We are a young company supplying police bomb squads, and three squads have agreed to use our first machines in service.
We need a remote-controlled bomb disposal robot on tracks, with a gripping arm, a radio station and an operator's console.

1. The first five sets must be with the squads within nine months. After that we need 60 sets a year.
2. It must drive down a 450 mm wide aisle in aircraft, trains and buses. Folded for the van, it may be 950 mm long.
3. It must climb stairs of up to 40° and single ledges of 300 mm, and keep up 3.5 km/h on level ground.
4. Measured from the arm's lifting pivot, it must lift 20 kg at 600 mm, 5 kg at 1,440 mm and 3 kg at 1,730 mm.
5. It must take a bag from a locker 1.7 m above the floor with the hand level, and grip objects up to 100 mm wide.
6. The operator must see the route, the arm and the grip.
7. A stop button, a lost radio link or a hung computer must halt all motion without relying on software. The cameras stay on.
8. It must fire our disposal tools, but only while a key is turned at the robot and another at the console.
9. It works in rain and dust, to IP65.
10. It runs for 10 hours from 26 V packs, which one person changes by hand.
11. Robot, packs, station and console together may weigh 120 kg.
12. The works cost should stay under €70,000 a set, with no more than €20,000 of tooling in all.
13. The maker is a general machine shop with two fitters. It has no moulding or stamping equipment and buys its castings from a jobbing foundry.

# The design

**A long footprint from a short machine**

1. **Width is 400 mm.** The hull with its side plates is 251 mm wide. A 60 mm track on each side, centred 170 mm from the middle, brings the outside to 400 mm. That leaves 25 mm a side in the aisle.

2. **Four swinging tracks (flippers) carry it.** A fixed track that bridges several stair edges would exceed 950 mm. With the flippers turned about 17° down, the outer idlers stand 390 + 2 × 425 = 1,240 mm apart. Raised 80°, the tracks measure 776 mm overall.

3. **Each corner has two drives on one axis.** A track motor inside the flipper would widen the machine. The track's shaft therefore runs through the flipper's hollow shaft, and both motors stay in the hull.
   - *Track:* on a 40° stair, 93 kg × 9.81 × sin 40° / 4 × 0.104 m = 15 N m is needed. The motor gives 0.78 × 16 × 72/30 = 30 N m before losses, rated 25. At 610°/s the track runs 1.11 m/s, or 4.0 km/h.
   - *Flipper:* lifting one end on two flippers takes 228 N × 0.445 m = 101 N m each. The drive is rated 130 N m through a 29:1 worm.
   - *Shock:* the worm wheel sits on a 12° cone under a 16 kN disc spring. With friction of 0.15 the cone holds 255 N m and the spring's inner edge about 50 more, so it would slip near 305 N m. That friction is a guess, so each clutch's nut is set on the bench until it slips at a measured 260 N m, the drive's peak, before a fall can break the worm.
   - *Sprocket bearing:* half the robot at 3 g, 1 kN of track tension and 0.5 kN of drive pull add up to 2.9 kN. The overhang makes that 5.0 kN, against a static rating of 14 kN.

4. **The track is a bought modular belt** of 53 links. A moulded rubber track would use up the tooling money. A 1 kN spring and a jack screw tension it.

**A hull that carries four corner drives and a turret**

5. **The hull is one sand casting in A356, with 5 mm walls and open sides.** Milling it from solid would start from 570 × 238 × 194 mm, or 71 kg of aluminium. A wooden pattern keeps the tooling cheap. Side plates of 6.35 mm close the openings and carry the corner drives, so each side is wired on the bench.

6. **The turret stands over the front axle**, with the shoulder 62 mm ahead of it. At mid-hull the arm would lose 195 mm of forward reach, and the two packs would lose their deck.

**Reaching the locker and still folding**

7. **The upper arm telescopes by 290 mm.** A fixed arm of the same reach would make the folded robot about 1,120 mm long. The tubes are 6063 profiles, 50 × 60 and 62 × 72 mm with 3 mm walls. At the shoulder's rated 270 N m, the inner tube's section modulus of about 8 cm³ gives 34 MPa.

8. **The upper arm runs beside the turret and the forearm in the middle plane**, so the two can fold past each other.

9. **Five joints use strain-wave gears of 160:1.** With a worm at the shoulder, 0.1° of play would move the grip 3 mm at full reach. Arm weights below are estimates (12.5 kg in all).

| Axis | Needed | Rated |
|---|---|---|
| Turret | 20 kg at 0.6 m on a 20° cross slope: 68 N m | 80 |
| Shoulder | 20 kg at 0.6 m: 118 + 61 = 179 N m | 270; gear 281 |
| Telescope | about 520 N of pad friction at full stroke | 1,200 N |
| Elbow | 5 kg: 43 + 29 = 72 N m | 130 |
| Forearm roll | 5 kg, hand across: 17 N m | 40 |
| Wrist | 20 kg, hand level: 37 N m on the load hook, 60 in the jaws | 60 |
| Gripper roll | 20 kg held 75 mm off centre: 15 N m | 15 |
| Jaws | 20 kg at friction 0.5: 196 N a pad | 1,300 × 21/75 = 364 N, about 300 after friction |

   The shoulder motor gives 0.55 × 56/12 × 160 = 411 N m before losses, so 270 needs 66 % efficiency.

10. **The jaws are parallel linkages worked by an M8 screw.** Its 1.25 mm pitch holds the grip without a brake. The outer links are steel, because the nut's pins bear hard in their slots. Heavy loads hang from a hook on the gripper body, because the jaws hold them by friction alone. It is milled from 7075 and held by two M5 screws through the cap. 20 kg at its tip put about 29 MPa into its 12 × 10 mm shank.

**Wires, stopping and firing**

11. **Each arm motor has a drive board near its joint.** Only five cables then pass the turret, inside a tube that turns only with the turret and lines the fast shaft. Two cables coil 14 turns round the telescope's screw guard.

12. **Stopping is wired.** The stop relay and the tail button open two contactors in series, and a watchdog opens the first. Their auxiliary contacts feed the enable line of every track, flipper and arm drive. Without it the bridges switch off and the spring brakes close, while the cameras have their own supply. The same line holds a relay on the power board, which feeds the camera head's two servos by a core of their own. When it drops out, their self-locking gears hold the head.

13. **The firing box has its own key.** Its permit relay also needs that enable line, the console's key and a held button.

**Making 60 sets without moulds**

- Hull: sand cast, then routed and drilled in a jig.
- Housings, covers, inner links, load hook and flipper frames: milled or routed aluminium. The outer links are milled steel.
- Side plates, deck lid, battery caps and sprocket discs: laser cut.
- Shafts, hubs, wheels and pulleys: turned.
- Spur gears: hobbed 42CrMo4 with hardened teeth and ground bores.
- Arm tubes and battery sleeves: sawn from extrusion.
- Rails and slide pads: acetal, cut from plate.
- Circuit boards: FR4, reflow soldered.
- Bought: motors, reducers, bearings, worm wheels, belts, cells, cameras, radios and computers.

**Order of assembly and service**

1. Set each clutch, greased as it will run, with its wheel held and a torque wrench on the shaft's spline, and bend the tab that locks its nut. Then build the corner drives. The worm is screwed in through its wheel and pressed home against an anvil.
2. Fit the lamps, cameras and electronics tray to the hull, then the two wired sides.
3. Fit flipper arms, sprockets, springs, frames and tracks.
4. Fit the turret drive, plug its leads through the hatch, then close the deck and slide on the packs.
5. Add turret, telescope, elbow, forearm, wrist and gripper, threading cables at each step.
6. Close the covers, zero the encoders, and test the stop and firing circuits.

For service, the deck lifts on looped leads. Each pack slides off after one lock screw. The track is taken up by the jack screw, and a link comes out after 14 mm.

**Check against the brief**

- 450 mm aisle: met, 400 mm.
- 950 mm folded: met, about 830 mm with the upper arm laid back and the forearm upright.
- 3.5 km/h: met by gearing, 4.0 km/h.
- 40° stairs and 300 mm ledge: flippers raised 80° lift their tip axles to 118 + 438 = 556 mm. Torque suffices while four tracks share the weight; if two carry it, 30 N m a track exceeds the rated 25, though not the peak of 50, and the motors' heat must be worked out. Balance to be tested.
- 5 kg and 3 kg lifts: met on rated torque straight ahead, with the front flippers down. Even with the whole arm's weight at the load, the shoulder needs 17.5 × 9.81 × 1.44 = 247 and 15.5 × 9.81 × 1.73 = 263 N m against 270, and at most 21 kg m tip it over the flippers' ends against at least 34. To the side, the 3 kg load and arm tip with 14.7 kg m against 16.1. That is under a tenth on estimated weights, so it isn't shown until the parts are weighed. A slope or a sudden stop can use up that margin, so the computer must limit reach and slew by the joints' angles, the motors' currents and its tilt sensor; this function isn't in the model yet.
- 20 kg lift: to be tested. The elbow needs the load within about 0.5 m of it. In the jaws, 20 kg would leave the wrist no margin with the hand level, nor the gripper roll with the load 75 mm off centre. By friction the jaws give only 300/196 = 1.5 times the grip that 20 kg needs, where twice is usual, and rain lowers it. Heavy loads therefore hang from the load hook, at most 170 mm from the wrist's axis: 196 N × 0.170 m = 33 N m, and about 4 for the hand itself, against 60. The hook takes only loads with a handle or strap, up to 22 mm thick, and the hand must stay near level with the hook below. Whether the operator sees well enough to catch a handle has to be tested, and what the pads may carry without the hook has to be tested wet.
- 1.7 m locker: met, wrist axis at 1.87 m; at 1.7 m it still reaches 0.69 m ahead of the shoulder.
- 100 mm grip: met, 120 mm.
- Views: cameras at nose, tail, turret, elbow, hand and gripper; to be tested. When the gripper is rolled so that the load hook lies on the hand camera's side, the hook stands between that camera and the jaws, and the gripper's own camera has to show the grip.
- Stop: wired as asked on the robot; to be tested. The console's button reaches the stop relay as radio telegrams, so their supplier must prove that sender and relay stop without relying on software. On the cameras' supply the camera head's pan and tilt would stay live, so the relay on the enable line cuts the two servos' supply, but not the cameras'.
- Firing: wired as asked; to be tested.
- IP65: lip seals, hatch cord, gasketed covers and membrane vents; to be tested.
- 10 hours: 2 × 26 V × 40 Ah = 2,080 Wh allows a mean of 208 W; to be tested.
- Pack change: about 8 kg each, with a handle and a self-mating plug; to be tested.
- 120 kg: 105 kg budgeted; to be weighed.
- €70,000 and €20,000: not costed. The pattern-cast hull, bought track and mould-free parts serve them; any dies for the four extruded profiles count against the tooling.
- First sets in nine months, then 60 a year: not shown; suppliers' lead times and the two fitters' hours a set must be worked out. The hull's pattern and the extruded profiles must be ordered first.

Two more weak spots remain. At full stroke the telescope's pad centres are only 84 mm apart, so wear there shows at the gripper. Thicker peel shims under the pads can take it up; how long the pads last has to be tested. The drive board's power chip must also have its pin order read against its data sheet before boards are ordered. The clutch setting and the chip's pin order are still unchecked.

design.py (build123d, millimetres) builds the pieces and their assembly, and ends with product, the parts list, where each made piece names the folder of its shop programs. Its other words: bodies: what moves as one, the first standing still; joins: how the copies of a body hold; joints: a tree, each at 0 in the pose drawn; stops: copies that meet at the end of a range; loops: pins that close a linkage; couples: gears, screws, belts and cables; cables: drawn only; order: each copy with the way it comes from, and how far; show: about six seconds of the product at work; beside: lies by the product; yearly: how many are made in a year; spec: the ratings, loads, sizes and flows of such a product; drives: what moves each axis; tools: tool points with their payload. Part 1 of 7:

FILE: design.py
"""Bomb disposal robot on four flipper tracks, with a seven-axis telescopic arm, its radio station and its console."""

import math
from collections import namedtuple

from build123d import *

# The robot faces -y and its left is +x. The pieces of a link are drawn in that link's frame: x across, z along the link.

FRONT_LIFT, REAR_LIFT = 18, 38
SHOULDER_TILT, ELBOW_BEND, WRIST_BEND, GRIPPER_ROLL, JAW_SWING, CAMERA_PAN = 32, 106, -74, 117, 18, 36
TELESCOPE_OUT = 100

# Hull; its origin is the middle of the front axle
AXLE_Z, WHEELBASE = 118.1, 390
HULL_R, HULL_HALF, HULL_WALL, RIM_R, RIM_WIDTH, SIDE_PLATE = 90, 119, 5, 80, 13, 6.35  # open sides under screwed plates carry the core
BOSS_R, BOSS_TOP, BOSS_DECK, DRAFT = 87, 104, 10, 1.5
NOSE_FLAT, NOSE_INSIDE, CAMERA_FLAT, NOSE_CAMERA_Z, LAMP_X, SOCKET_X = -86, -76, -82, 54, 76, 19
DECK_Z, DECK_HALF, DECK_FRONT, DECK_REAR, SHEET = 93, 108, 100, 392, 3.04
HATCH_HALF, HATCH_FRONT, HATCH_REAR = 88, 118, 372
DECK_TOP = DECK_Z + SHEET
CORD, CORD_LINE, CORD_GROOVE = 2.5, 4, (2.6, 1.7)  # the hatch's seal, a sponge cord that the thin lid can squeeze
DECK_WAY, DECK_WAY_AT = (46, 17, 7.5), (0, 131.5)
BOX_HALF, BOX_REAR, BOX_TOP, BOX_LID = 107, 146, 190, 4.76
BOX_Y, BOX_RIM = (DECK_FRONT + BOX_REAR) / 2, BOX_TOP - BOX_LID
PACK_LENGTH, PACK_HEIGHT, PACK_WALL, PACK_SIDE, PACK_CAP = 284, 56, 3, 11, 4.76  # a sawn sleeve with two caps
PACK_FRONT = BOX_REAR + SHEET + PACK_CAP
STUD_X, STUD_NECK, STUD_HEAD, STUD_CONE, STUD_THREAD = 82, (12, 2), (18, 4.5), 1.3, 8  # diameter and height of neck and head, whose coned underside leads a tilted pack in
PACK_VENT_AT, PACK_LOCK_X, VENT_THREAD, VENT_FLAT, LOCK_NUT = (-58, -10), 100, 16, 7, 3  # the vent stands in a D-hole
PACK_PLUG_AT, PLUG_NOSE, PLUG_BODY, PLUG_FLANGE, PLUG_DEPTH, PLUG_MATED, PLUG_PLAY = (-48, -9), (34, 13), (38, 17), (56, 20), 13, 11, 0.2
CELL_PLAY, CELL_HEADROOM, CELL_BAY = 1, 2, (-80, 50, 24)  # round the cells, over them, and the bay for the plug and its lead: from, to, depth
PACK_BEAD = (2, 4)
TRAY_Y, TRAY_SIZE, TRAY_SHEET = 203, (150, 164), 3.42  # the tray lies on the hull's floor in a bed of thermal gap filler
TRAY_BOTTOM = HULL_WALL - HULL_R
TRAY_TOP = TRAY_BOTTOM + TRAY_SHEET
VENT_AT, SMALL_FITTING = (222, -62), 12  # the vent lets the hull breathe as the telescope runs

# Corner drive; z runs outward along the axle, x toward the middle of the hull
CASE_R, CASE_IN, CASE_FLOOR, CASE_SPIGOT, CASE_BORE, LID_IN = 57, 78, 110, 128, 97, 70
WORM_MODULE, WORM_TEETH, WORM_PITCH_R, WORM_Z, WHEEL_WIDTH, WHEEL_OUTSIDE = 3, 29, 12.5, 98, 22, 95
WORM_LEAD, WORM_CENTRES = round(math.pi * WORM_MODULE, 3), WORM_PITCH_R + WORM_MODULE * WORM_TEETH / 2
WORM_FAR, WORM_NEAR, WORM_FACE, WORM_THREAD = -22, 35, 47, 19
END_CAP, END_CAP_GAP = (20, 4), 0.8  # diameter and width of the cap behind the worm's far bearing, and its distance from it
CONE_R, CONE_ANGLE, NUT_IN, CLUTCH_NUT, TAB_WASHER, CLUTCH_SPRING, TAB_WAY = 21, 12, 80.5, 9, 1.25, 4.8, (6, 17.6)  # the tabs' way: width, floor
CASE_DOWELS, FLIPPER_RING, FLIPPER_HEAD_ANGLE, FLIPPER_HEAD_Z = [(-41, 0), (41, 0)], (58, 66), 105, 75.5
TRACK_MODULE, TRACK_GEAR, TRACK_PINION, TRACK_GEAR_IN, TRACK_GEAR_OUT = 1.5, 72, 30, 54, 68
TRACK_MOTOR_ANGLE, TRACK_MOTOR_Z, BRACKET_R, TRACK_SEAL = 26, 44, 34.5, 5
ARM_IN, ARM_OUT, HUB_IN, HUB_OUT = 129, 144, 147, 193
SPLINE_TEETH, SPLINE_TIP, SPLINE_FLUTE, SPLINE_BORE, SPLINE_PLAY = 20, 44.8, 3.2, 40, 0.02  # the flipper's arm is slit, and pinched on this spline, whose flutes end short of the seal's land
PINCH_X, PINCH_EAR, PINCH_SLIT = -31.5, (15, 28), 4

# Flipper; x runs from the axle to the tip idler
TRACK_MID, TRACK_WIDTH, TRACK_LINKS, TRACK_BAND, CLEAT, TRACK_PHASE = 170, 60, 53, 4, 14, 9.5
SPROCKET_R, SPROCKET_TEETH, SPROCKET_SPOKES, SPROCKET_DISC, SPROCKET_GAP = 100, 24, 16, 7.94, 28
TIP, ROAD_WHEEL, WHEEL_R, WHEEL_HOLES = (445, 0), (152, -90), 60, 6
FRAME_HALF, FRAME_PIN, RAIL, RAIL_WIDTH = 10, 230, 20, 19.05
# The spring sits on a jack screw, which is turned out after them as the track lengthens, until the slider is 2 mm off its stem again. A pin ends the travel; after 14 mm a link is taken out
SPRING_SEAT, SLIDER_END, SLIDER_HALF, LAP, SPRING_BOX = 120, 146, 12, (212, 245), (106, 186)
RIDE_IN, RIDE_OUT, STOP_PIN, SLIDER_PLAY = 2, 16, 172, 0.2
JACK_WALL, JACK_FLANGE, JACK_THREAD, JACK_TAIL, JACK_RELIEF, JACK_STEM, TOMMY_HOLE = 7, (19.4, 6), 8, 25, 2, 10, 3.5
SPRING_LID = TRACK_MID + FRAME_HALF + SLIDER_PLAY

# Turret
RING_SEAT, RING_BORE, RING_TOP, FLANGE_TOP, FLANGE_R, PEDESTAL_TOP = 68, 122, 118, 139, 54, 198
SLEW_RING, SLEW_CIRCLES = (55, 120, 15), (65, 105)  # crossed roller ring RU85, for 1250 N m of tilt: bore, outside, width; its two circles of M5
SLEW_SEAT = RING_TOP - SLEW_RING[2]
SHOULDER_Y, SHOULDER_Z, BARREL_R = -62, 264, 66
TURRET_HALF, TURRET_REAR, TURRET_TOP, TURRET_SLOPE = 52, 88, 346, -26
SHOULDER_SEAT, SHOULDER_FLOOR, SHOULDER_PLATE, SHOULDER_MOTOR_ANGLE = 2, 10, 30, 18
COVER_FACE, COVER_BUMP, FIRING_ANGLE = 68, 92, 152
PAN_AT, PAN_TOP, TILT_Z, YOKE_IN, YOKE_OUT = (10, 24), 388, 100, -22, -50
HEAD_X, HEAD_Y, HEAD_HALF = (-21, 45), (-46, 54), 37
ANTENNAS = [(96, 63), (104, 83)]

# Upper arm
TUBE_X, UPPER_ARM, STROKE = -90, 600, 290
BLOCK_R, BLOCK_TOP, BLOCK_OUT, FOOT_TOP = 50, 62, -128, 70
INNER_TUBE, OUTER_TUBE, FORE_TUBE = (50, 60, 12, 3), (62, 72, 14, 3), (66, 66, 13, 2.5)  # width, height, chamfer, wall
INNER_END, MOUTH, SOCKET = 478, -528, -120
# Each slide pad fills a flat of the inner tube and lies on a shim that is peeled until the tubes run without shake
SLIDE_PAD, PAD_HOLES, PAD_PLAY = (32, 22, 2.5), [(-9, 0), (9, 0)], 0.015
PAD_SHIM = (OUTER_TUBE[0] - INNER_TUBE[0]) / 2 - OUTER_TUBE[3] - SLIDE_PAD[2] - PAD_PLAY
NUT_Z, NUT_LENGTH, NUT_NOSE, NUT_THREAD, PUSH_TUBE = 112, 30, 16, (20, 1), (25.4, 3.4)
SCREW_GUARD, GUARD_END, NOSE_SPIGOT, NOSE_LENGTH, NOSE_PLAY = (31.75, 1.2), 458, 10, 16, 0.6  # screw, nut and push tube run inside this tube, and the coiled cables outside it
ELBOW_R, ELBOW_LENGTH, ELBOW_NECK, ELBOW_OUT, ELBOW_IN = 50, 150, 41.5, -125, -44
ELBOW_SEAT, ELBOW_FLOOR, ELBOW_PLATE, ELBOW_BULGE = -86.5, -94, -98, -136
# A clip on a spacer of the elbow's motor plate takes the pull of the two coiled cables, and holds them off belt and pulley
CLIP_AT, CLIP_SPACER, CLIP_WIDTH, CLIP_STRIP, CLIP_BUS_Y, CLIP_CAMERA_Y = (29, -66), 15, 9.5, 0.8, 18.5, 22.8

# Forearm, hand and gripper
KNUCKLE_R, KNUCKLE_HALF, KNUCKLE_FRONT, KNUCKLE_BULGE = 46, 42, 104, 60
FOREARM, ROLL_SEAM, FORE_START, FORE_END, SPIGOT = 598, 131, 160, 425, 25
WRIST_R, WRIST_RIGHT, SIDE_IN, SIDE_FLOOR, SIDE_OUT, SIDE_COVER = 39, -42, 38, 46, 60, 66.5
HAND_R, HAND_LENGTH, HAND_HEEL, HAND_RIGHT, HAND_LEFT, HAND_FLOOR = 40, 112, 18, -43, 37, 31
ROLL_MODULE, ROLL_GEAR, ROLL_PINION, ROLL_MOTOR_ANGLE, ROLL_BRACKET = 1, 46, 17, 212, 75
ROLL_BUSH, ROLL_BUSH_Z, BUSH_PLAY, BUSH_PRESS = (10, 6), 2.5, 0.02, 0.04  # a wrapped bush (outside, length) carries the gearbox's shaft right behind the pinion
SLIP_BORE, SLIP_NECK, SLIP_DRUM, SLIP_SEAT, SLIP_LENGTH, BRUSH_ANGLE = 23, 26, 29, 30, 22, 45  # the jaw motor reaches through this slip ring
GRIP_BASE, GRIP_SLOT, GRIP_END, GRIP_GAP, GRIP_HALF = 14, 37, 84, 12, 17
OUTER_PIVOT, INNER_PIVOT, LINK, NUT_PIN_X = (33, 52), (19, 74), 75, 12
FINGER_LENGTH, FINGER_FACE, FINGER_PAD, JAW_OPENING, JAW_PITCH = 54, -9, 2, 120, 1.25
WALL, COVER, PILOT = 6, 4, 1.5  # covers, flanges and tube ends are bedded in liquid gasket, and all threads in a sealing threadlocker
PRESS, HARD_PRESS, RING_PRESS = 0.05, 0.08, 0.01  # interference of wave generators, of the roll gear, and of bearing rings (k5, N7)
BOND, PILOT_PLAY = 0.04, 0.1  # play of a seat that takes retaining compound, and of a motor plate on its spigot
DOWEL_PRESS, GRIND = 0.02, 0.1  # a dowel's hole is reamed so much under size; stock that is left for grinding
DOWEL_PLAY, DOWEL_FLOAT = 0.02, 0.5  # the second dowel of a pair stands in a slot: its play across, and its room each way along the line of the two
EPOXY = 0.15  # the tubes are precision profiles, bonded on their spigots and in their socket with so much epoxy a side

# Station and console
STATION_AT, STATION_TURN, CASE_SIZE, MAST_X, MAST_FOOT, MAST_TOP = (-603, -616), 27, (196, 130, 362), 112, 300, 938
CONSOLE_AT, CONSOLE_TURN, CONSOLE_TILT, CONSOLE_SIZE, GRIP_WIDTH = (-200, -896), 26, 24, (218, 194, 20), 62
HOOD_SHEET, HOOD_BEND, HOOD_HALF, HOOD_FOOT, HOOD_HEIGHT, HOOD_SIDE, HOOD_PEAK = 1.9, 2, 111.5, 5, 62, 60, 14

# Strain-wave gears. Each is a cup component set of size 32, 25 or 20, for 281, 140 or 64 N m on average and 484, 229 or 120 at the peak.
# Screws go through a sealed crossed roller bearing, a sleeve and the circular spline into the link; the cup is screwed to the bearing's inner ring
Reducer = namedtuple("Reducer", "size d length ratio spline cup cup_d circle count screw seat screw_length out_d out_circle out_count out_screw boss_circle boss_screw bore way tube")
LARGE = Reducer(32, 110, 57, 160, 14, 42, 81, 100, 8, 5, 48, 55, 80, 66, 8, 6, 40, 8, 22, 17.5, 15.875)
MEDIUM = Reducer(25, 85, 46, 160, 10, 34, 63, 75, 8, 4, 38, 45, 62, 50, 6, 6, 32, 6, 22, 17.5, 15.875)
SMALL = Reducer(20, 70, 38, 160, 7.5, 29, 51, 62, 12, 3, 29, 35, 50, 38, 6, 5, 24, 5, 18, 14, 12.7)
RING_FLANGE, CUP_ROOM, CUP_BOSS, TUBE_PLAY = 10, 4, 4, 0.03
# Motors, each with its three Hall sensors, and its gearhead, brake and encoder in line
Motor = namedtuple("Motor", "d length pilot circle count screw shaft shaft_length")
TRACK_MOTOR = Motor(60, 96, 28, 40, 4, 4, 10, 24)
FLIPPER_MOTOR = Motor(40, 170, 32, 0, 0, 3, 10, 20)
SHOULDER_MOTOR = Motor(60, 74, 22, 40, 4, 4, 8, 22)
TELESCOPE_MOTOR = Motor(32, 102, 16, 25, 4, 3, 12, NUT_Z + NUT_LENGTH + NUT_NOSE + STROKE - BLOCK_TOP)
ELBOW_MOTOR = Motor(45, 49, 16, 28, 4, 3, 6, 20)
WRIST_MOTOR = Motor(45, 45, 16, 28, 4, 3, 6, 15)
ROLL_MOTOR = Motor(32, 96, 16, 25, 4, 3, 8, 18)
JAW_MOTOR = Motor(22, 84, 9, 17, 2, 3, 8, 36)
# Frameless motors behind a reducer, in a can that the brake closes
Stack = namedtuple("Stack", "stator height rotor can journal bearing brake")
TURRET_STACK = Stack(60, 16, 36, 74, 25, 37, 56)
ROLL_STACK = Stack(46, 12, 28, 58, 20, 32, 44)
STACK_FLOOR, LEAD_ROOM, BRAKE_LENGTH = 10, 7.5, 15
# A retainer, sunk in the floor, clamps the rotor's bearing against the wave generator's pull: its bore, outside and thickness; its recess; its circle of screws
RETAINER, RETAINER_RECESS, RETAINER_CIRCLE = (30, 51.6, 2.66), (52, 3), 43
ROTOR_BEARING, BEARING_LIP = (-RETAINER_RECESS[1] - 7, -RETAINER_RECESS[1]), 1.8  # the bearing's two faces, and the lip behind it
ENCODER_RING, ENCODER_GAP, HEAD_HEIGHT, HEAD_BACK = 28, 1.2, 10, 23.5
# HTD 5M belts: teeth of the small pulley, the large pulley and the belt, and its width
Belt = namedtuple("Belt", "small large teeth width")
SHOULDER_BELT, ELBOW_BELT, WRIST_BELT = Belt(12, 56, 80, 12), Belt(12, 48, 63, 9), Belt(12, 36, 84, 6)
BELT_PITCH, BELT_LINE, GROOVE_CENTRE = 5, 0.57, 0.55
INPUT_BOSS, INPUT_PILOT, INPUT_SPACER, INPUT_FLOAT = 24, 44, 2, 0.1  # the boss for the two sealed bearings of a large pulley, whose spigot centres the motor plate
BELT_SET, BELT_PLAY, SHAFT_FLAT, FLANGE_BORE, FLANGE = 1, 0.5, 0.5, 11, 1.5  # a belt's motor slides BELT_SET each way to tension it
# Rolling bearings: bore, outside, width
BEARINGS = {"7001": (12, 28, 8), "7002": (15, 32, 9), "3803": (17, 26, 7), "NKIA5903": (17, 30, 18), "6804": (20, 32, 7), "6805": (25, 37, 7), "61704": (20, 27, 4),
            "61807": (35, 47, 7), "61809": (45, 58, 7), "3001": (12, 28, 12), "RB3010": (30, 55, 10)}
WRIST_SPACER = (SIDE_IN + PILOT - SIDE_FLOOR + BEARINGS["61704"][2], INPUT_SPACER)  # from the wrist pulley's bearing to the wave generator, whose thrust it takes
# Circuit boards and where their sockets stand
BOARD, BOARD_HOLES = (48, 30, 1.6), [(-20.5, -11.5), (20.5, 11.5)]
DRIVE_SOCKETS = {"Bus in": (-16.8, 9.5), "Bus out": (-2.5, 9.5), "Motor": (3.5, -9.5), "Motor encoder": (-10.3, -11.2), "Joint encoder": (17.2, -11.2)}
POWER_BOARD, POWER_HOLES = (70, 140, 1.6), [(x, y) for x in (-31, 31) for y in (-66, 66)]
POWER_SOCKETS = {"Battery": (-19, 64), "Main switch": (-6, 64), "Computer": (28, 47), "Radio": (28, 26), "Turret": (28, 5), "Lamps": (28, -16), "Control": (-28, -33),
                 "Traction enable": (18, -35), "Firing permit": (28, -35), "Stop relay": (-25, -46), "Stop button": (-9, -46), "Contactor coil": (8, -46), "Second coil": (24, -46), "Motor bus": (-18, -62), "Arm bus": (20, -62)}

# Metric screws: pitch, clearance hole, cap head, counterbore, hexagon socket
THREAD = {3: (0.5, 3.4, 5.5, 6, 2.5), 4: (0.7, 4.5, 7, 7.5, 3), 5: (0.8, 5.5, 8.5, 9.5, 4), 6: (1, 6.6, 10, 11, 5), 8: (1.25, 9, 13, 14, 6)}
STANDARDS = {"Cap screw": "ISO4762", "Button screw": "ISO7380", "Countersunk screw": "ISO10642", "Set screw": "ISO4026"}
CAP, BUTTON, SUNK, SET = STANDARDS


# ---------------------------------------------------------------- sketches and features

AXES = {"x": Vector(1, 0, 0), "y": Vector(0, 1, 0), "z": Vector(0, 0, 1)}
CUT = Mode.SUBTRACT


def way(name):
    """A direction, from a name such as "-x" or from three numbers."""
    return AXES[name[1]] * (1 if name[0] == "+" else -1) if isinstance(name, str) else Vector(name).normalized()


def spot(axis, level, at=(0, 0)):
    """The point at a level along an axis; at holds the other two coordinates in the order x, y, z."""
    rest = list(at)
    rest.insert("xyz".index(axis[-1]), level)
    return Vector(*rest)


def frame(origin, z, x=None):
    return Location(Plane(origin, x_dir=way(x), z_dir=way(z)) if x else Plane(origin, z_dir=way(z)))


def polar(r, angle, centre=(0, 0)):
    return centre[0] + r * math.cos(math.radians(angle)), centre[1] + r * math.sin(math.radians(angle))


def bolt_circle(d, count, start=0, centre=(0, 0)):
    return [polar(d / 2, start + 360 * k / count, centre) for k in range(count)]


def grid(us, vs, centre=(0, 0)):
    return [(centre[0] + u, centre[1] + v) for u in us for v in vs]


def tangents(circles):
    """The outward normal of the straight run that leaves each circle (u, v, r), going round anticlockwise."""
    return [math.degrees(math.atan2(b[1] - a[1], b[0] - a[0]) - math.acos((a[2] - b[2]) / math.dist(a[:2], b[:2])))
            for a, b in zip(circles, [*circles[1:], circles[0]])]


def band(*circles):
    """The face inside a band drawn anticlockwise round circles (u, v, r)."""
    normals, edges = tangents(circles), []
    for k, (u, v, r) in enumerate(circles):
        start, sweep = normals[k - 1], (normals[k] - normals[k - 1]) % 360
        if r and 1e-6 < sweep < 360 - 1e-6:
            edges.append(Edge.make_three_point_arc(*(polar(r, start + sweep * t, (u, v)) for t in (0, 0.5, 1))))
        after = circles[(k + 1) % len(circles)]
        edges.append(Edge.make_line(polar(r, normals[k], (u, v)), polar(after[2], normals[k], after[:2])))
    return Face(Wire(edges))


def outline(*corners):
    """A polygon of corners (u, v), or (u, v, r) where it is rounded."""
    points, ends, edges = [Vector(c[0], c[1]) for c in corners], [], []
    for k, here in enumerate(points):
        r = corners[k][2] if len(corners[k]) > 2 else 0
        back, ahead = (points[k - 1] - here).normalized(), (points[(k + 1) % len(points)] - here).normalized()
        half = math.radians(back.get_angle(ahead)) / 2
        ends.append((here + back * r / math.tan(half), here + ahead * r / math.tan(half)))
        if r:
            edges.append(Edge.make_three_point_arc(ends[k][0], here + (back + ahead).normalized() * (r / math.sin(half) - r), ends[k][1]))
    edges += [Edge.make_line(ends[k - 1][1], ends[k][0]) for k in range(len(points)) if (ends[k - 1][1] - ends[k][0]).length > 1e-6]
    return Face(Wire.combine(edges)[0])


def box(u0, u1, v0, v1, r=0):
    return outline((u0, v0, r), (u1, v0, r), (u1, v1, r), (u0, v1, r))


def plate(width, height, r=0, at=(0, 0)):
    return box(at[0] - width / 2, at[0] + width / 2, at[1] - height / 2, at[1] + height / 2, r)


def disc(d, at=(0, 0)):
    return Face(Wire.make_circle(d / 2, Plane((*at, 0))))


def dowel_slot(d, first, second):
    """Round the second of two dowels and in line with them: it takes torque, but leaves their distance free."""
    lean = math.degrees(math.atan2(second[1] - first[1], second[0] - first[0]))
    return band(*[(*polar(side * DOWEL_FLOAT, lean, second), (d + DOWEL_PLAY) / 2) for side in (-1, 1)])


def d_shape(r, top, corner, heel=0):
    """Round below, square above."""
    return band((0, -heel, r), (r - corner, top - corner, corner), (corner - r, top - corner, corner))


def octagon(section, inset=0, at=(0, 0)):
    """A chamfered tube's outline, or the one that lies inset from it."""
    w, h, c, r = section[0] / 2 - inset, section[1] / 2 - inset, section[2] - inset * (2 - math.sqrt(2)), max(4 - inset, 1)
    corners = [(w, c - h), (w, h - c), (w - c, h), (c - w, h), (-w, h - c), (-w, c - h), (c - w, -h), (w - c, -h)]
    return outline(*[(at[0] + u, at[1] + v, r) for u, v in corners])


def pad(axis, start, end, *faces, mode=Mode.ADD):
    """Sketches the faces across an axis, and extrudes them from start to end."""
    with BuildSketch({"x": Plane.YZ, "y": Plane.XZ, "z": Plane.XY}[axis].offset(-start if axis == "y" else start)) as sketch:
        add(list(faces))
    extrude(sketch.sketch, amount=abs(end - start), dir=AXES[axis] * (end - start), mode=mode)


def pocket(axis, start, end, *faces):
    pad(axis, start, end, *faces, mode=CUT)


def section(corners):
    """A half section of corners (r, z), or (r, z, c) where it is chamfered, in the XZ plane."""
    points, out = [Vector(c[0], 0, c[1]) for c in corners], []
    for k, here in enumerate(points):
        sides = (points[k - 1], points[(k + 1) % len(points)])
        out += [here + (p - here).normalized() * corners[k][2] for p in sides] if len(corners[k]) > 2 else [here]
    return Face(Wire.make_polygon(out))


def turn(*corners, places=(Location(),), mode=Mode.ADD):
    """Revolves a half section about z, at each of the places."""
    solid = Solid.revolve(section(corners), 360, Axis.Z)
    add([solid.moved(place) for place in places], mode=mode)


def seat(axis, mouth, floor, d, *centres, lead=0.5):
    """A bore with a lead-in chamfer at its mouth."""
    depth, out = abs(mouth - floor), ("+" if mouth > floor else "-") + axis
    turn((0, 0), (d / 2 + lead, 0), (d / 2, -lead), (d / 2, -depth), (0, -depth),
         places=[frame(spot(axis, mouth, at), out) for at in centres or [(0, 0)]], mode=CUT)


def soften(part, axis, level, r):
    """Rounds the outer edge of the face at that level."""
    face = max((f for f in part.faces().filter_by(Plane((0, 0, 0), z_dir=AXES[axis])) if abs(f.center().dot(AXES[axis]) - level) < 1e-4), key=lambda f: f.area)
    fillet(face.outer_wire().edges(), r)


class Screws:
    """A set of like screws. head: the side that they come from; level: where the heads bear; grip: from there to the thread."""

    def __init__(self, kind, d, length, head, level, points, grip, places=None):
        self.kind, self.d, self.length, self.grip = kind, d, length, grip
        self.name = f"{kind} M{d}x{length}"
        self.places = places or [frame(spot(head, level, at), head) for at in points]

    def moved(self, *places):
        return Screws(self.kind, self.d, self.length, None, 0, (), self.grip, [a * b for a in places for b in self.places])

    def clear(self, sunk=0, beyond=0):
        """Cuts the clearance holes, with room for heads that lie sunk below the face."""
        r = THREAD[self.d][1] / 2
        if self.kind == SUNK:
            top = [(0, sunk), (1.12 * self.d + sunk, sunk), (r, r - 1.12 * self.d)]
        else:
            top = [(0, sunk), (THREAD[self.d][3] / 2, sunk), (THREAD[self.d][3] / 2, 0), (r, 0)] if sunk else [(0, 0), (r, 0)]
        turn(*top, (r, -self.grip - beyond), (0, -self.grip - beyond), places=self.places, mode=CUT)

    def sink(self):
        """Countersinks tapped holes, for screws that lie flush in them."""
        turn((0, 0), (1.12 * self.d, 0), (0, -1.12 * self.d), places=self.places, mode=CUT)

    def tap(self, through=0):
        """Cuts the tapped holes: blind, or through a wall of that thickness."""
        pitch, r, mouth = THREAD[self.d][0], self.d / 2, -self.grip + (0.5 if through else 0)
        if through:
            end = [(r, -self.grip - through), (0, -self.grip - through)]
        else:
            thread, core = -self.length - 1.6 * pitch, r - pitch / 2
            end = [(r, thread), (core, thread), (core, thread - 2 * pitch), (0, thread - 2 * pitch - 0.6 * core)]
        turn((0, mouth), (r, mouth), *end, places=self.places, mode=CUT)

    def threads(self, through=0):
        """The tapped holes of a bought unit, for the parts list."""
        ends = (-self.grip, -self.grip - through if through else -self.length - 1.6 * THREAD[self.d][0])
        return [{"male": False, "d": self.d, "pitch": THREAD[self.d][0], **dict(zip(("from", "to"), (point(p, 0, 0, z) for z in ends)))} for p in self.places]


def point(place, *at):
    return [round(v, 3) for v in (place * Pos(*at)).position]


def heading(place, name):
    return [round(v, 6) for v in (place * Pos(way(name))).position - place.position]


def tooth_half(module, teeth, backlash, r):
    """Half the angle that an involute tooth takes up at that radius."""
    pitch, pressure = module * teeth / 2, math.radians(20)
    angle = math.acos(min(pitch * math.cos(pressure) / r, 1))
    return math.degrees(math.pi / 2 / teeth - backlash / 2 / pitch + math.tan(pressure) - pressure - math.tan(angle) + angle)


def involute(module, teeth, backlash):
    """A gear's outline across its axis, with a tooth on +x."""
    tip, root = module * (teeth / 2 + 1), module * (teeth / 2 - 1.25)
    halves, edges = {r: tooth_half(module, teeth, backlash, r) for r in (root, (root + tip) / 2, tip)}, []
    for k in range(teeth):
        mid = 360 * k / teeth
        edges += [Edge.make_three_point_arc(*(polar(r, mid - half) for r, half in halves.items())),
                  Edge.make_three_point_arc(*(polar(tip, mid + s * halves[tip]) for s in (-1, 0, 1))),
                  Edge.make_three_point_arc(*(polar(r, mid + half) for r, half in reversed(halves.items()))),
                  Edge.make_line(polar(root, mid + halves[root]), polar(root, mid + 360 / teeth - halves[root]))]
    return Face(Wire(edges))


def mesh_angle(direction, teeth, pinion):
    """How far a pinion that lies in that direction is turned to mesh with a gear that has a tooth on +x."""
    return direction + 180 + 180 / pinion + direction * teeth / pinion


def pulley_r(teeth):
    return round(teeth * BELT_PITCH / math.tau - BELT_LINE, 2)


def centres(belt):
    """The centre distance at which a belt is taut."""
    free, step = (belt.teeth - (belt.small + belt.large) / 2) * BELT_PITCH, (belt.large - belt.small) * BELT_PITCH / math.pi
    return round((free + math.sqrt(free ** 2 - 2 * step ** 2)) / 4, 1)


def grooves(teeth):
    """The tooth spaces of an HTD 5M pulley."""
    r = pulley_r(teeth)
    return [band((*polar(r - GROOVE_CENTRE, 360 * k / teeth), 1.6), (*polar(r + 0.3, 360 * k / teeth), 1.7)) for k in range(teeth)]


# ---------------------------------------------------------------- places within the links

SHOULDER_AT = (SHOULDER_Y, SHOULDER_Z)
SHOULDER_MOTOR_AT = polar(centres(SHOULDER_BELT), SHOULDER_MOTOR_ANGLE, SHOULDER_AT)
ELBOW_MOTOR_AT = (0, -centres(ELBOW_BELT))
WRIST_AT, BARREL_AT = (0, FOREARM), (0, FOREARM - centres(WRIST_BELT))
TRACK_MOTOR_AT = polar(TRACK_MODULE * (TRACK_GEAR + TRACK_PINION) / 2, TRACK_MOTOR_ANGLE)
ROLL_MOTOR_AT = polar(ROLL_MODULE * (ROLL_GEAR + ROLL_PINION) / 2, ROLL_MOTOR_ANGLE)
TUBE_AT = (TUBE_X, 0)

# A reducer's z runs from its back to its output; a motor's z runs out along its shaft
TURRET_GEAR = Pos(0, 0, RING_SEAT)
SHOULDER_GEAR = frame((SHOULDER_SEAT, *SHOULDER_AT), "-x", "+y")
ELBOW_GEAR = frame((ELBOW_SEAT, 0, 0), "+x", "+y")
FOREARM_GEAR = Pos(0, 0, KNUCKLE_FRONT)
WRIST_GEAR = frame((SIDE_IN + PILOT, *WRIST_AT), "-x", "+y")
TURRET_OUT, FOREARM_OUT = RING_SEAT + MEDIUM.cup, KNUCKLE_FRONT + SMALL.length
SHOULDER_OUT, KNUCKLE_OUT, WRIST_OUT = SHOULDER_SEAT - LARGE.length, ELBOW_SEAT + MEDIUM.length, SIDE_IN + PILOT - SMALL.length
PLATE = 8  # motor plates
TRACK_MOTOR_PLACE = Pos(*TRACK_MOTOR_AT, TRACK_MOTOR_Z) * Rot(0, 0, TRACK_MOTOR_ANGLE)
WORM_PLACE = frame((0, -WORM_CENTRES, WORM_Z), "+x", "+y")
FLIPPER_MOTOR_PLACE = frame((WORM_FACE, -WORM_CENTRES, WORM_Z), "-x", "+y")
FLIPPER_HEAD = Rot(0, 0, FLIPPER_HEAD_ANGLE) * Pos((FLIPPER_RING[1] - ENCODER_RING) / 2, 0, FLIPPER_HEAD_Z)
SHOULDER_MOTOR_PLACE = frame((SHOULDER_PLATE, *SHOULDER_MOTOR_AT), "+x", "+y")
TELESCOPE_MOTOR_PLACE = Pos(*TUBE_AT, BLOCK_TOP)
ELBOW_MOTOR_PLACE = frame((ELBOW_PLATE, *ELBOW_MOTOR_AT), "-x", "+y")
WRIST_MOTOR_PLACE = frame((SIDE_IN, *BARREL_AT), "+x", "+y") * Rot(0, 0, 45)
ROLL_MOTOR_PLACE = Pos(*ROLL_MOTOR_AT, ROLL_BRACKET)
SLIP_RING_PLACE = Pos(0, 0, ROLL_BRACKET) * Rot(0, 0, BRUSH_ANGLE)
JAW_MOTOR_PLACE = Pos(0, 0, GRIP_SLOT - 7) * Rot(0, 0, -90)
PAN_SERVO = Pos(*PAN_AT, PAN_TOP - 4)
TILT_SERVO = frame((YOKE_IN - 4, 0, TILT_Z), "+x", "+y")
CORNERS = {"front left": frame((0, 0, 0), "+x", "+y"), "front right": frame((0, 0, 0), "-x", "+y"),
           "rear left": frame((0, WHEELBASE, 0), "+x", "-y"), "rear right": frame((0, WHEELBASE, 0), "-x", "-y")}

# Boards and encoder heads stand on the inside of covers; their z points away from the cover
SHOULDER_BOARD = frame((COVER_FACE - 5, 48, 232), "-x", "+y")
TELESCOPE_BOARD = frame((BLOCK_OUT - COVER + 6, 26.5, 15), "+x", "-z")  # beside the motor, so that its plugs have room
KNUCKLE_BOARDS = [frame((KNUCKLE_BULGE - 5, 0, z), "-x", "+y") for z in (6, 44)]
WRIST_BOARD = frame((WRIST_RIGHT - COVER + 6, *BARREL_AT), "+x", "+y")
HAND_BOARDS = [frame((HAND_RIGHT - COVER + 6, 16, z), "+x", "+z") for z in (-2, 48)]
TURRET_BOARD = frame((32, TRAY_Y - 58, TRAY_BOTTOM + 6), "+z", "+x")
POWER_PLACE = Pos(-38, TRAY_Y, TRAY_BOTTOM + 6)
COMPUTER_PLACE = Pos(40, TRAY_Y + 29, TRAY_TOP)
CHOPPER_PLACE, CHOPPER_HEIGHT = Pos(-14, 362, TRAY_BOTTOM), 24  # like the tray, on gap filler
# Each side plate cools the controllers of its own motors; between them stands the second contactor on the left, and the stop relay on the right
CONTROLLER_Y = 147
CONTROLLERS = [frame((HULL_HALF, y, 0), "-x", "+y") for y in (CONTROLLER_Y, WHEELBASE - CONTROLLER_Y)]
PLATE_UNIT = frame((HULL_HALF, WHEELBASE / 2, 0), "-x", "+z")
SHOULDER_HEAD = frame((TURRET_HALF + 12, *SHOULDER_AT), "-x", "-y")
ELBOW_HEAD = frame((ELBOW_BULGE + 7, 0, 0), "+x", "-y")
WRIST_HEAD = frame((SIDE_COVER - 3, *WRIST_AT), "-x", "+z")

# The straight runs of a track, as frames: x along the run, y out toward the track, which lies at y = 0
TRACK_CIRCLES = [(0, 0, SPROCKET_R), (*ROAD_WHEEL, WHEEL_R), (*TIP, WHEEL_R)]
_, LOWER_NORMAL, UPPER_NORMAL = tangents(TRACK_CIRCLES)
LOWER_RUN = Pos(*polar(WHEEL_R, LOWER_NORMAL, ROAD_WHEEL)) * Rot(0, 0, LOWER_NORMAL + 90) * Rot(180, 0, 0)
UPPER_RUN = Pos(*polar(SPROCKET_R, UPPER_NORMAL)) * Rot(0, 0, UPPER_NORMAL - 90)
LOWER_LENGTH = math.dist(TIP, ROAD_WHEEL)

# The service lid lies on the slope of the turret housing
SLOPE_NORMAL = tangents([(TURRET_SLOPE, TURRET_TOP - 8, 8), (*SHOULDER_AT, BARREL_R)])[0]
SLOPE = frame((0, *polar(8, SLOPE_NORMAL, (TURRET_SLOPE, TURRET_TOP - 8))), (0, *polar(1, SLOPE_NORMAL)), "+x") * Pos(4, -19, 0)
FIRING_PLACE = frame((-18, *SHOULDER_AT), (0, *polar(1, FIRING_ANGLE)), "+x")
FIRING_WAY = FIRING_PLACE * Pos(20, 0, BARREL_R) * Rot(0, -45, 0)
CONSOLE_FACE = Rot(CONSOLE_TILT, 0, 0)
PACKS = [Pos(0, PACK_FRONT, DECK_TOP + PACK_HEIGHT * (k + 0.5)) for k in range(2)]
PADS = [Rot(0, 0, angle) for angle in (0, 90, 180, 270)]


# ---------------------------------------------------------------- screws

def reducer_screws(unit):
    return Screws(CAP, unit.screw, unit.screw_length, "+z", unit.seat, bolt_circle(unit.circle, unit.count, 180 / unit.count), unit.seat)


def boss_screws(unit):
    """From inside the cup."""
    return Screws(CAP, unit.boss_screw, 2 * unit.boss_screw + 2 * (unit is not LARGE), "-z", unit.cup - CUP_BOSS, bolt_circle(unit.boss_circle, 8, 22.5), CUP_BOSS)


def output_screws(unit):
    return Screws(CAP, unit.out_screw, 16, "+z", unit.length + 7, bolt_circle(unit.out_circle, unit.out_count), 7)


def motor_screws(motor, wall=PLATE):
    """Their heads lie sunk in a wall of that thickness."""
    grip = wall - motor.screw - 0.4
    return Screws(CAP, motor.screw, 2 * round(grip / 2 + 0.8 * motor.screw), "+z", grip, bolt_circle(motor.circle, motor.count, 180 / motor.count), grip)


def brake_screws(stack):
    return Screws(CAP, 3, 8, "+z", 3, bolt_circle((stack.can + stack.stator) / 2, 3, 60), 3)


def brake_place(stack):
    """In the reducer's frame: on the end of the can, with z pointing away from it."""
    return frame((0, 0, -STACK_FLOOR - 3 - stack.height - LEAD_ROOM), "-z", "+x")


def pulley_screw(motor, belt, start):
    """In the motor's frame: down a tooth space of the small pulley onto the flat of the shaft."""
    return Screws(SET, 3, 7 - motor.shaft // 2, "+x", 7 - SHAFT_FLAT, [(0, start + belt.width / 2)], -3)


def rim(head, level, points, thick=COVER):
    """The button screws round a cover that lies at that level."""
    return Screws(BUTTON, 3, 8 if thick < 4 else 10, head, level + (thick if head[0] == "+" else -thick), points, thick)


def both(points):
    return [(s * u, v) for u, v in points for s in ((1, -1) if u else (1,))]


def round_about(screws, angles, centre=(0, 0)):
    return screws.moved(*[Pos(*centre) * Rot(0, 0, a) for a in angles])


SIDE_R = (HULL_R + RIM_R) / 2
SIDE_POINTS = [*(polar(SIDE_R, a) for a in range(100, 261, 40)), *(polar(SIDE_R, a, (WHEELBASE, 0)) for a in range(-80, 81, 40)),
               *grid((-70, 70), (-SIDE_R, SIDE_R), (WHEELBASE / 2, 0))]
HALF_TURN = Pos(0, WHEELBASE, 0) * Rot(0, 0, 180)
SIDE_SCREWS = Screws(BUTTON, 4, 14, "+x", HULL_HALF + SIDE_PLATE, SIDE_POINTS, SIDE_PLATE)
DECK_SCREWS = Screws(SUNK, 4, 10, "+z", DECK_TOP, grid((-98, 98), (165, 275, 382)), SHEET)
RING_SCREWS = Screws(BUTTON, 5, 14, "+z", BOSS_TOP + 5, bolt_circle(153, 8, 22.5), 5)
LAMP_SCREWS = Screws(BUTTON, 3, 8, "+z", 3, grid((-21, 21), (-18, 18)), 3)
NOSE_CAMERA_SCREWS = Screws(BUTTON, 3, 8, "+z", 3, grid((-22, 22), (-12, 12)), 3)
LAMPS = [frame((x, NOSE_FLAT, 0), "-y", "+x") for x in (-LAMP_X, LAMP_X)]
SOCKETS = [frame((x, NOSE_FLAT, 0), "-y", "+x") for x in (-SOCKET_X, SOCKET_X)]
NOSE_CAMERA = frame((0, CAMERA_FLAT, NOSE_CAMERA_Z), "-y", "+x")
REAR_CAMERA, REAR_LAMP, REAR_STOP = (HALF_TURN * frame((x, NOSE_FLAT, 0), "-y", "+x") for x in (0, -LAMP_X, LAMP_X))  # in the tail
BOX_SCREWS = Screws(SUNK, 4, 10, "-z", DECK_Z, grid((-101, 101), (DECK_FRONT + 6, BOX_REAR - 6)), SHEET)
BOX_LID_SCREWS = Screws(BUTTON, 3, 10, "+z", BOX_TOP, grid((-93, 93), (DECK_FRONT + 5.5, BOX_REAR - 6)), BOX_LID)
BOX_SIDE_SCREWS = Screws(BUTTON, 3, 6, "+x", BOX_HALF, grid((BOX_REAR - 10,), (136, 151, 166)), 0).moved(Location(), Pos(0, 2 * BOX_REAR - 20, 0) * Rot(0, 0, 180))
TRAY_SCREWS = Screws(BUTTON, 4, 8, "+z", TRAY_TOP, grid((-54, 0), (-76, 76), (0, TRAY_Y)) + grid((66,), (-76, -30), (0, TRAY_Y)), TRAY_SHEET)
UNIT_SCREWS = Screws(BUTTON, 3, 6, "+z", 3, [(-22, -25), (22, 25)], 3)
COMPUTER_SCREWS = Screws(BUTTON, 3, 6, "+z", 3, grid((-12, 12), (-47, 47)), 3)
CHOPPER_SCREWS = Screws(BUTTON, 4, 8, "+z", 3, both([(27, 0)]), 3)
CONTACTOR_PLACE, FUSE_PLACE = Pos(60, BOX_Y, DECK_TOP), Pos(-4, DECK_FRONT + 12.5, DECK_TOP)
CONTACTOR_SCREWS = Screws(BUTTON, 3, 6, "+z", 3.5, [(-27, 0), (27, 0)], 3.5)
BOARD_SCREWS = Screws(BUTTON, 3, 6, "+z", BOARD[2], BOARD_HOLES, BOARD[2])
POWER_SCREWS = Screws(BUTTON, 3, 6, "+z", POWER_BOARD[2], POWER_HOLES, POWER_BOARD[2])
HEAD_SCREWS = Screws(CAP, 3, 8, "+z", 5, [(19, -6), (19, 6)], 5)
PACK_PORTS = grid((6 - BOX_HALF, BOX_HALF - 6), (6 - PACK_HEIGHT / 2, PACK_HEIGHT / 2 - 6))
PACK_SCREWS = Screws(SUNK, 4, 12, "-y", -PACK_CAP, PACK_PORTS, PACK_CAP)
PACK_END = Pos(0, PACK_LENGTH, 0) * Rot(0, 0, 180)
PACK_STUDS, DECK_STUDS = grid((-STUD_X, STUD_X), (88, PACK_LENGTH - 22)), grid((-STUD_X, STUD_X), (215, 355))
PACK_LUGS = [frame((side * BOX_HALF, PACK_LENGTH / 2, 13 - PACK_HEIGHT / 2), (side, 0, 0), (0, side, 0)) for side in (-1, 1)]
LUG_SCREWS = Screws(BUTTON, 3, 6, "+z", 2, [(-5.5, 0), (5.5, 0)], 2)
PACK_SIDE_SCREWS = Screws(BUTTON, 3, 6, "+x", BOX_HALF, grid((50, 82), (-17, -6)), 0).moved(Location(), Pos(0, 50 + 82, 0) * Rot(0, 0, 180))
HANDLE_SCREWS = Screws(BUTTON, 4, 8, "-y", -PACK_CAP - 3.5, both([(PACK_LOCK_X, 0)]), 3.5)
PACK_Z = [place.position.Z for place in PACKS]
PACK_SOCKETS = [(PACK_PLUG_AT[0], z + PACK_PLUG_AT[1]) for z in PACK_Z]
# Plug, sockets and combiner are screwed to the inside of a wall, on which their z = 0 lies; their z points into the room
BOX_WALL = 5
PLUG_PLACE = frame(spot("y", 0, PACK_PLUG_AT), "+y", "+x")
SOCKET_PLACES = [frame(spot("y", BOX_REAR - BOX_WALL, at), "-y", "+x") for at in PACK_SOCKETS]
COMBINER_PLACE = SOCKET_PLACES[0] * Pos(0, PACK_HEIGHT / 2, 0)
PLUG_SCREWS, SOCKET_SCREWS = (Screws(SUNK, 3, 8, "-z", -wall, both([(24, 0)]), wall) for wall in (PACK_CAP, BOX_WALL))
LOCK_SCREWS = Screws(CAP, 4, 50, "-y", DECK_FRONT + 3, grid((PACK_LOCK_X,), PACK_Z), BOX_REAR + SHEET - DECK_FRONT - 3)  # one draws each pack onto its socket
SWITCH_AT, FIRING_LEADS_AT = (-10, BOX_Y + 4), (80, BOX_Y)
GROMMET_HOLES = bolt_circle(5.2, 3, 0)
HOLDER_SCREWS = Screws(SUNK, 4, 8, "+y", BOX_REAR + SHEET, grid((56, 76), (124, 170)), SHEET)
FIRING_BOX_AT = (150, 258)
FIRING_BOX_SCREWS = Screws(BUTTON, 4, 8, "-y", BOX_REAR, grid((-12, 12), (-62,), FIRING_BOX_AT), SHEET)

CASE_SCREWS = Screws(BUTTON, 5, 14, "+z", HULL_HALF + SIDE_PLATE, grid((-27.5, 27.5), (-27.5, 27.5)), SIDE_PLATE)
LID_SCREWS = Screws(CAP, 4, 10, "-z", LID_IN + 4.4, [polar(CASE_R - 4.3, a) for a in (75, 135, 205, 345)], CASE_IN - LID_IN - 4.4)
BRACKET_SCREWS = Screws(CAP, 4, 16, "+z", CASE_IN, [polar(BRACKET_R - 4.3, TRACK_MOTOR_ANGLE + a, TRACK_MOTOR_AT) for a in (-75, 0, 75)], CASE_IN - LID_IN)
FLANGE_SCREWS = Screws(CAP, 3, 12, "-z", -5, grid((-16.5, 16.5), (-16.5, 16.5)), 5)
GEAR_SCREW = Screws(CAP, 6, 16, "-z", TRACK_GEAR_IN - 3, [(0, 0)], 3.5)
HUB_SCREW = Screws(SUNK, 8, 20, "+z", HUB_OUT + 6, [(0, 0)], 6.5)
PINCH_SCREW = Screws(CAP, 6, 25, "+y", PINCH_EAR[1] / 2, [(PINCH_X, (ARM_IN + ARM_OUT) / 2)], (PINCH_EAR[1] + PINCH_SLIT) / 2)
SPRING_LID_SCREWS = Screws(CAP, 4, 10, "+z", SPRING_LID + SHEET, grid((147, 163, 179), (-17, 17)), SHEET)
DISC_SCREWS = Screws(BUTTON, 5, 16, "+z", SPROCKET_GAP / 2 + SPROCKET_DISC, bolt_circle(60, 4, 45), SPROCKET_DISC)
FLIP = Rot(180, 0, 0)
PIN_SCREW = Screws(BUTTON, 6, 12, "-z", -FRAME_HALF - 3, [(0, 0)], 3.5)

WHEEL_SCREW = Screws(BUTTON, 6, 12, "+z", 21, [(0, 0)], 3.5)
UPPER_RAIL_SCREWS = Screws(SUNK, 4, 25, "+y", -0.8, [(198, 0), (232, 0), (412, 0)], RAIL - 1.3)
LOWER_RAIL_SCREWS = Screws(SUNK, 4, 25, "+y", -0.8, [(50, 0), (255, 0)], RAIL - 1.3)

PEDESTAL_SCREWS = Screws(CAP, 6, 20, "-z", PEDESTAL_TOP - 11, bolt_circle(52, 6), 11)
SKIRT_SCREWS = round_about(Screws(SUNK, 5, 16, "+x", 61.7, [(0, FLANGE_TOP - 6)], 61.7 - FLANGE_R), range(0, 360, 45))
SPLINE_SCREWS = Screws(CAP, MEDIUM.screw, 16, "+z", RING_SEAT + MEDIUM.spline, bolt_circle(MEDIUM.circle, MEDIUM.count, 180 / MEDIUM.count), MEDIUM.spline)
RETAINER_SCREWS = Screws(SUNK, 3, 8, "+z", ROTOR_BEARING[1] + RETAINER[2], bolt_circle(RETAINER_CIRCLE, 3), RETAINER[2])
SLEW_INNER_SCREWS = Screws(CAP, 5, 25, "+z", RING_TOP + 15, bolt_circle(SLEW_CIRCLES[0], 8, 22.5), 15)
SLEW_OUTER_SCREWS = Screws(CAP, 5, 20, "-z", SLEW_SEAT - 10, bolt_circle(SLEW_CIRCLES[1], 8), 10)
TURRET_COVER_SCREWS = rim("+x", TURRET_HALF, [*(polar(BARREL_R - 3, a, SHOULDER_AT) for a in (135, 190, 245)), *grid((-20, 26, 72), (PEDESTAL_TOP + 3, TURRET_TOP - 3)),
                                              *grid((TURRET_REAR - 3,), (244, 281, 318))], 3)
SHOULDER_POSTS = bolt_circle(64, 3, 90, SHOULDER_AT)
TURRET_SIDE_SCREWS = Screws(SUNK, 3, 6, "-x", -TURRET_HALF, grid((15, 39, 47, 70), (286, 326)), 0)
SHOULDER_PLATE_SCREWS = Screws(CAP, 4, 12, "+x", SHOULDER_PLATE + 3.6, SHOULDER_POSTS, 3.6)
SERVICE_SCREWS = Screws(BUTTON, 3, 8, "+z", 4, grid((-28, 28), (-13, 13)), 4).moved(SLOPE)
FIRING_SCREW = Screws(CAP, 4, 10, "+z", BARREL_R + 5, [(0, 0)], 5)
RADIO_AT, SPEAKER_AT = (15, 283), (-49, 283)
RADIO_WAY = 14  # the bushed hole for the radio's leads
SPEAKER_SCREWS = Screws(BUTTON, 3, 6, "+z", 3, grid((-17, 17), (-17, 17)), 3)
SPEAKER_PLACE = frame((COVER_BUMP - 3, *SPEAKER_AT), "+x", "+y")
RADIO_SCREWS = Screws(BUTTON, 3, 6, "+x", COVER_FACE + 3, grid((-22, 22), (-41, 41), RADIO_AT), 3)
ANTENNA_SCREWS = Screws(BUTTON, 4, 10, "-x", COVER_FACE - 3, [(59, 257), (72, 257)], 3)
ANTENNA_FOOT = 232
KNOB_AT, KNOB_PLATE, KNOB_STUD, WING_SCREWS = (57, 276), 4, 7, [(-12, 222), (44, 222)]
MICROPHONE_AT = (-78, 232)
PAN_SCREWS = Screws(CAP, 4, 25, "+z", TURRET_TOP + 19, grid((-29, 29), (-32, 32), PAN_AT), 19)
SERVO_SCREWS = Screws(SUNK, 3, 8, "+z", 4, bolt_circle(34, 3, 90), 4)
SERVO_OUT, YOKE_R, YOKE_FOOT = 5, 29, 20
YOKE_SCREWS = Screws(SUNK, 3, 25, "+z", YOKE_FOOT, bolt_circle(17, 3), YOKE_FOOT)
TILT_SCREWS = Screws(BUTTON, 3, 8, "+z", SERVO_OUT + 3, bolt_circle(17, 3), 3)
YOKE_COVER_SCREWS = rim("-x", YOKE_OUT + COVER, both([(26, 20), (26, 112)]))
HEAD_COVER_SCREWS = rim("+x", HEAD_X[1], grid((HEAD_Y[0] + 14, HEAD_Y[1] - 14), (3 - HEAD_HALF, HEAD_HALF - 3)))

BLOCK_COVER_SCREWS = rim("-x", BLOCK_OUT, both([(0, 3 - BLOCK_R), polar(BLOCK_R - 3, -15), (BLOCK_R - 5, BLOCK_TOP - 6)]))
FOOT_SCREWS = Screws(CAP, 5, 20, "+z", FOOT_TOP, grid((-22, 22), (-38, 38), TUBE_AT), FOOT_TOP - BLOCK_TOP)
INNER_SCREWS = round_about(Screws(SUNK, 4, 8, "+x", INNER_TUBE[0] / 2 - 0.1, [(0, FOOT_TOP + 10), (0, FOOT_TOP + 30)], INNER_TUBE[3] - 0.1), (0, 180), TUBE_AT)
OUTER_SCREWS = round_about(Screws(SUNK, 4, 8, "+y", ELBOW_NECK - 0.3, grid((-10, 10), (SOCKET - 18,)), ELBOW_NECK - 0.3 - OUTER_TUBE[1] / 2), (0, 180), TUBE_AT)
STRIP_SCREWS = Screws(SUNK, 3, 6, "-y", -OUTER_TUBE[1] / 2 - SHEET, grid((TUBE_X + 12,), (-470, -380, -290, -200)), SHEET)
BLANKING_SCREWS = Screws(SET, 3, 3, "+x", TUBE_X + OUTER_TUBE[0] / 2, grid((0,), (-470, -380, -290, -200)), 0)  # they close the holes for accessories
PUSH_TOP, PUSH_PIN, PUSH_FOOT = SOCKET + 12, SOCKET + 6, NUT_Z + NUT_LENGTH - UPPER_ARM
PUSH_SCREW = Screws(CAP, 5, 50, "-y", 12 - ELBOW_NECK, [(TUBE_X, PUSH_PIN)], 42.8)  # right through the push tube, as a cross pin
END_WASHER = (5.3, 15, 1.2)  # on the end of the ball screw, where it stops the nut
END_SCREW = Screws(CAP, 5, 12, "+z", TELESCOPE_MOTOR.shaft_length + END_WASHER[2], [(0, 0)], END_WASHER[2])
ELBOW_POSTS = both([(21, 20), (24, -40)])
ELBOW_PLATE_SCREWS = Screws(CAP, 4, 10, "-x", ELBOW_PLATE - 3.6, ELBOW_POSTS, 3.6)
CLIP_SEAT = ELBOW_PLATE - PLATE - CLIP_SPACER
CLIP_SCREW = Screws(BUTTON, 3, 25, "-x", CLIP_SEAT - 2 * CLIP_STRIP, [CLIP_AT], CLIP_SPACER + 2 * CLIP_STRIP)
ELBOW_COVER_SCREWS = rim("-x", ELBOW_OUT, both([(0, ELBOW_R - 3), polar(ELBOW_R - 3, 20), (43.5, -45), (39.8, -92), (37.5, -142)]), 3)
KNUCKLE_COVER_SCREWS = rim("+x", KNUCKLE_HALF, both([polar(KNUCKLE_R - 3, -55), (KNUCKLE_R - 3, 25), (KNUCKLE_R - 3.5, KNUCKLE_FRONT - 18)]), 3)
NECK_SCREWS = Screws(CAP, 5, 12, "+z", KNUCKLE_FRONT + 4, grid((-24, 24), (-40, 40)) + grid((-36, 36), (-30, 30)), 4)
ELBOW_CAMERA_SCREWS = Screws(BUTTON, 4, 10, "+y", KNUCKLE_R + 4, grid((-29, 29), (52,)), 4)
COLLAR_TUBE_SCREWS = round_about(Screws(SUNK, 3, 8, "+y", FORE_TUBE[1] / 2, [(0, FORE_START + 14)], FORE_TUBE[3]), (0, 90, 180, 270))
BARREL_TUBE_SCREWS = round_about(Screws(SUNK, 3, 8, "+y", FORE_TUBE[1] / 2, grid((-10, 10), (FORE_END - 15,)), FORE_TUBE[3]), (0, 180))
FORE_BLANKING_SCREWS = Screws(SET, 3, 3, "+y", FORE_TUBE[1] / 2, grid((0,), (205, 310, 358)), 0)
BARREL_COVER_SCREWS = rim("-x", WRIST_RIGHT, bolt_circle(2 * WRIST_R - 8, 4, 45, BARREL_AT))
SIDE_HOUSING_SCREWS = Screws(CAP, 4, 12, "+x", SIDE_FLOOR - 4.4, [polar(28, a, BARREL_AT) for a in (-15, 40, 140, 195)], SIDE_FLOOR - 4.4 - SIDE_IN)
SIDE_COVER_SCREWS = Screws(CAP, 3, 8, "+x", SIDE_OUT + 3, both([polar(WRIST_R - 3.5, -50, BARREL_AT), (WRIST_R - 3.5, BARREL_AT[1] + 40),
                                                               (WRIST_R - 3.5, FOREARM - 40), polar(WRIST_R - 3.5, 50, WRIST_AT)]), 3)
HAND_COVER_SCREWS = rim("-x", HAND_RIGHT, both([polar(HAND_R - 3.5, -45, (0, -HAND_HEEL)), (HAND_R - 3.5, 28), (HAND_R - 5, HAND_LENGTH - 12)]))
ROLL_BRACKET_SCREWS = Screws(BUTTON, 4, 12, "+x", HAND_LEFT, grid((-26, -8, 10), (ROLL_BRACKET + 4,)), HAND_LEFT - HAND_FLOOR)
SLIP_RING_SCREWS = Screws(CAP, 3, 8, "-z", -3, [polar(20, a) for a in (-50, 50)], 3)
COLLAR_SCREWS = Screws(CAP, 3, 10, "+z", HAND_LENGTH + 2.8, bolt_circle(61, 6), 2.8)
WRIST_CAMERA_SCREWS = Screws(BUTTON, 3, 8, "+y", HAND_R + 3, [(-28, 72), (28, 72)], 3)
ROLL_GEAR_Z, ROLL_GEAR_BORE = (-27, -19), 29
GRIPPER_SCREWS = Screws(CAP, 4, 25, "+z", GRIP_SLOT - 4.5, grid((-22, 22), (-6, 6)), GRIP_SLOT - 4.5 - GRIP_BASE)
CAP_SCREWS = Screws(SUNK, 3, 10, "+y", GRIP_HALF + 6, both([(24, 42), (9, 77)]), 6)
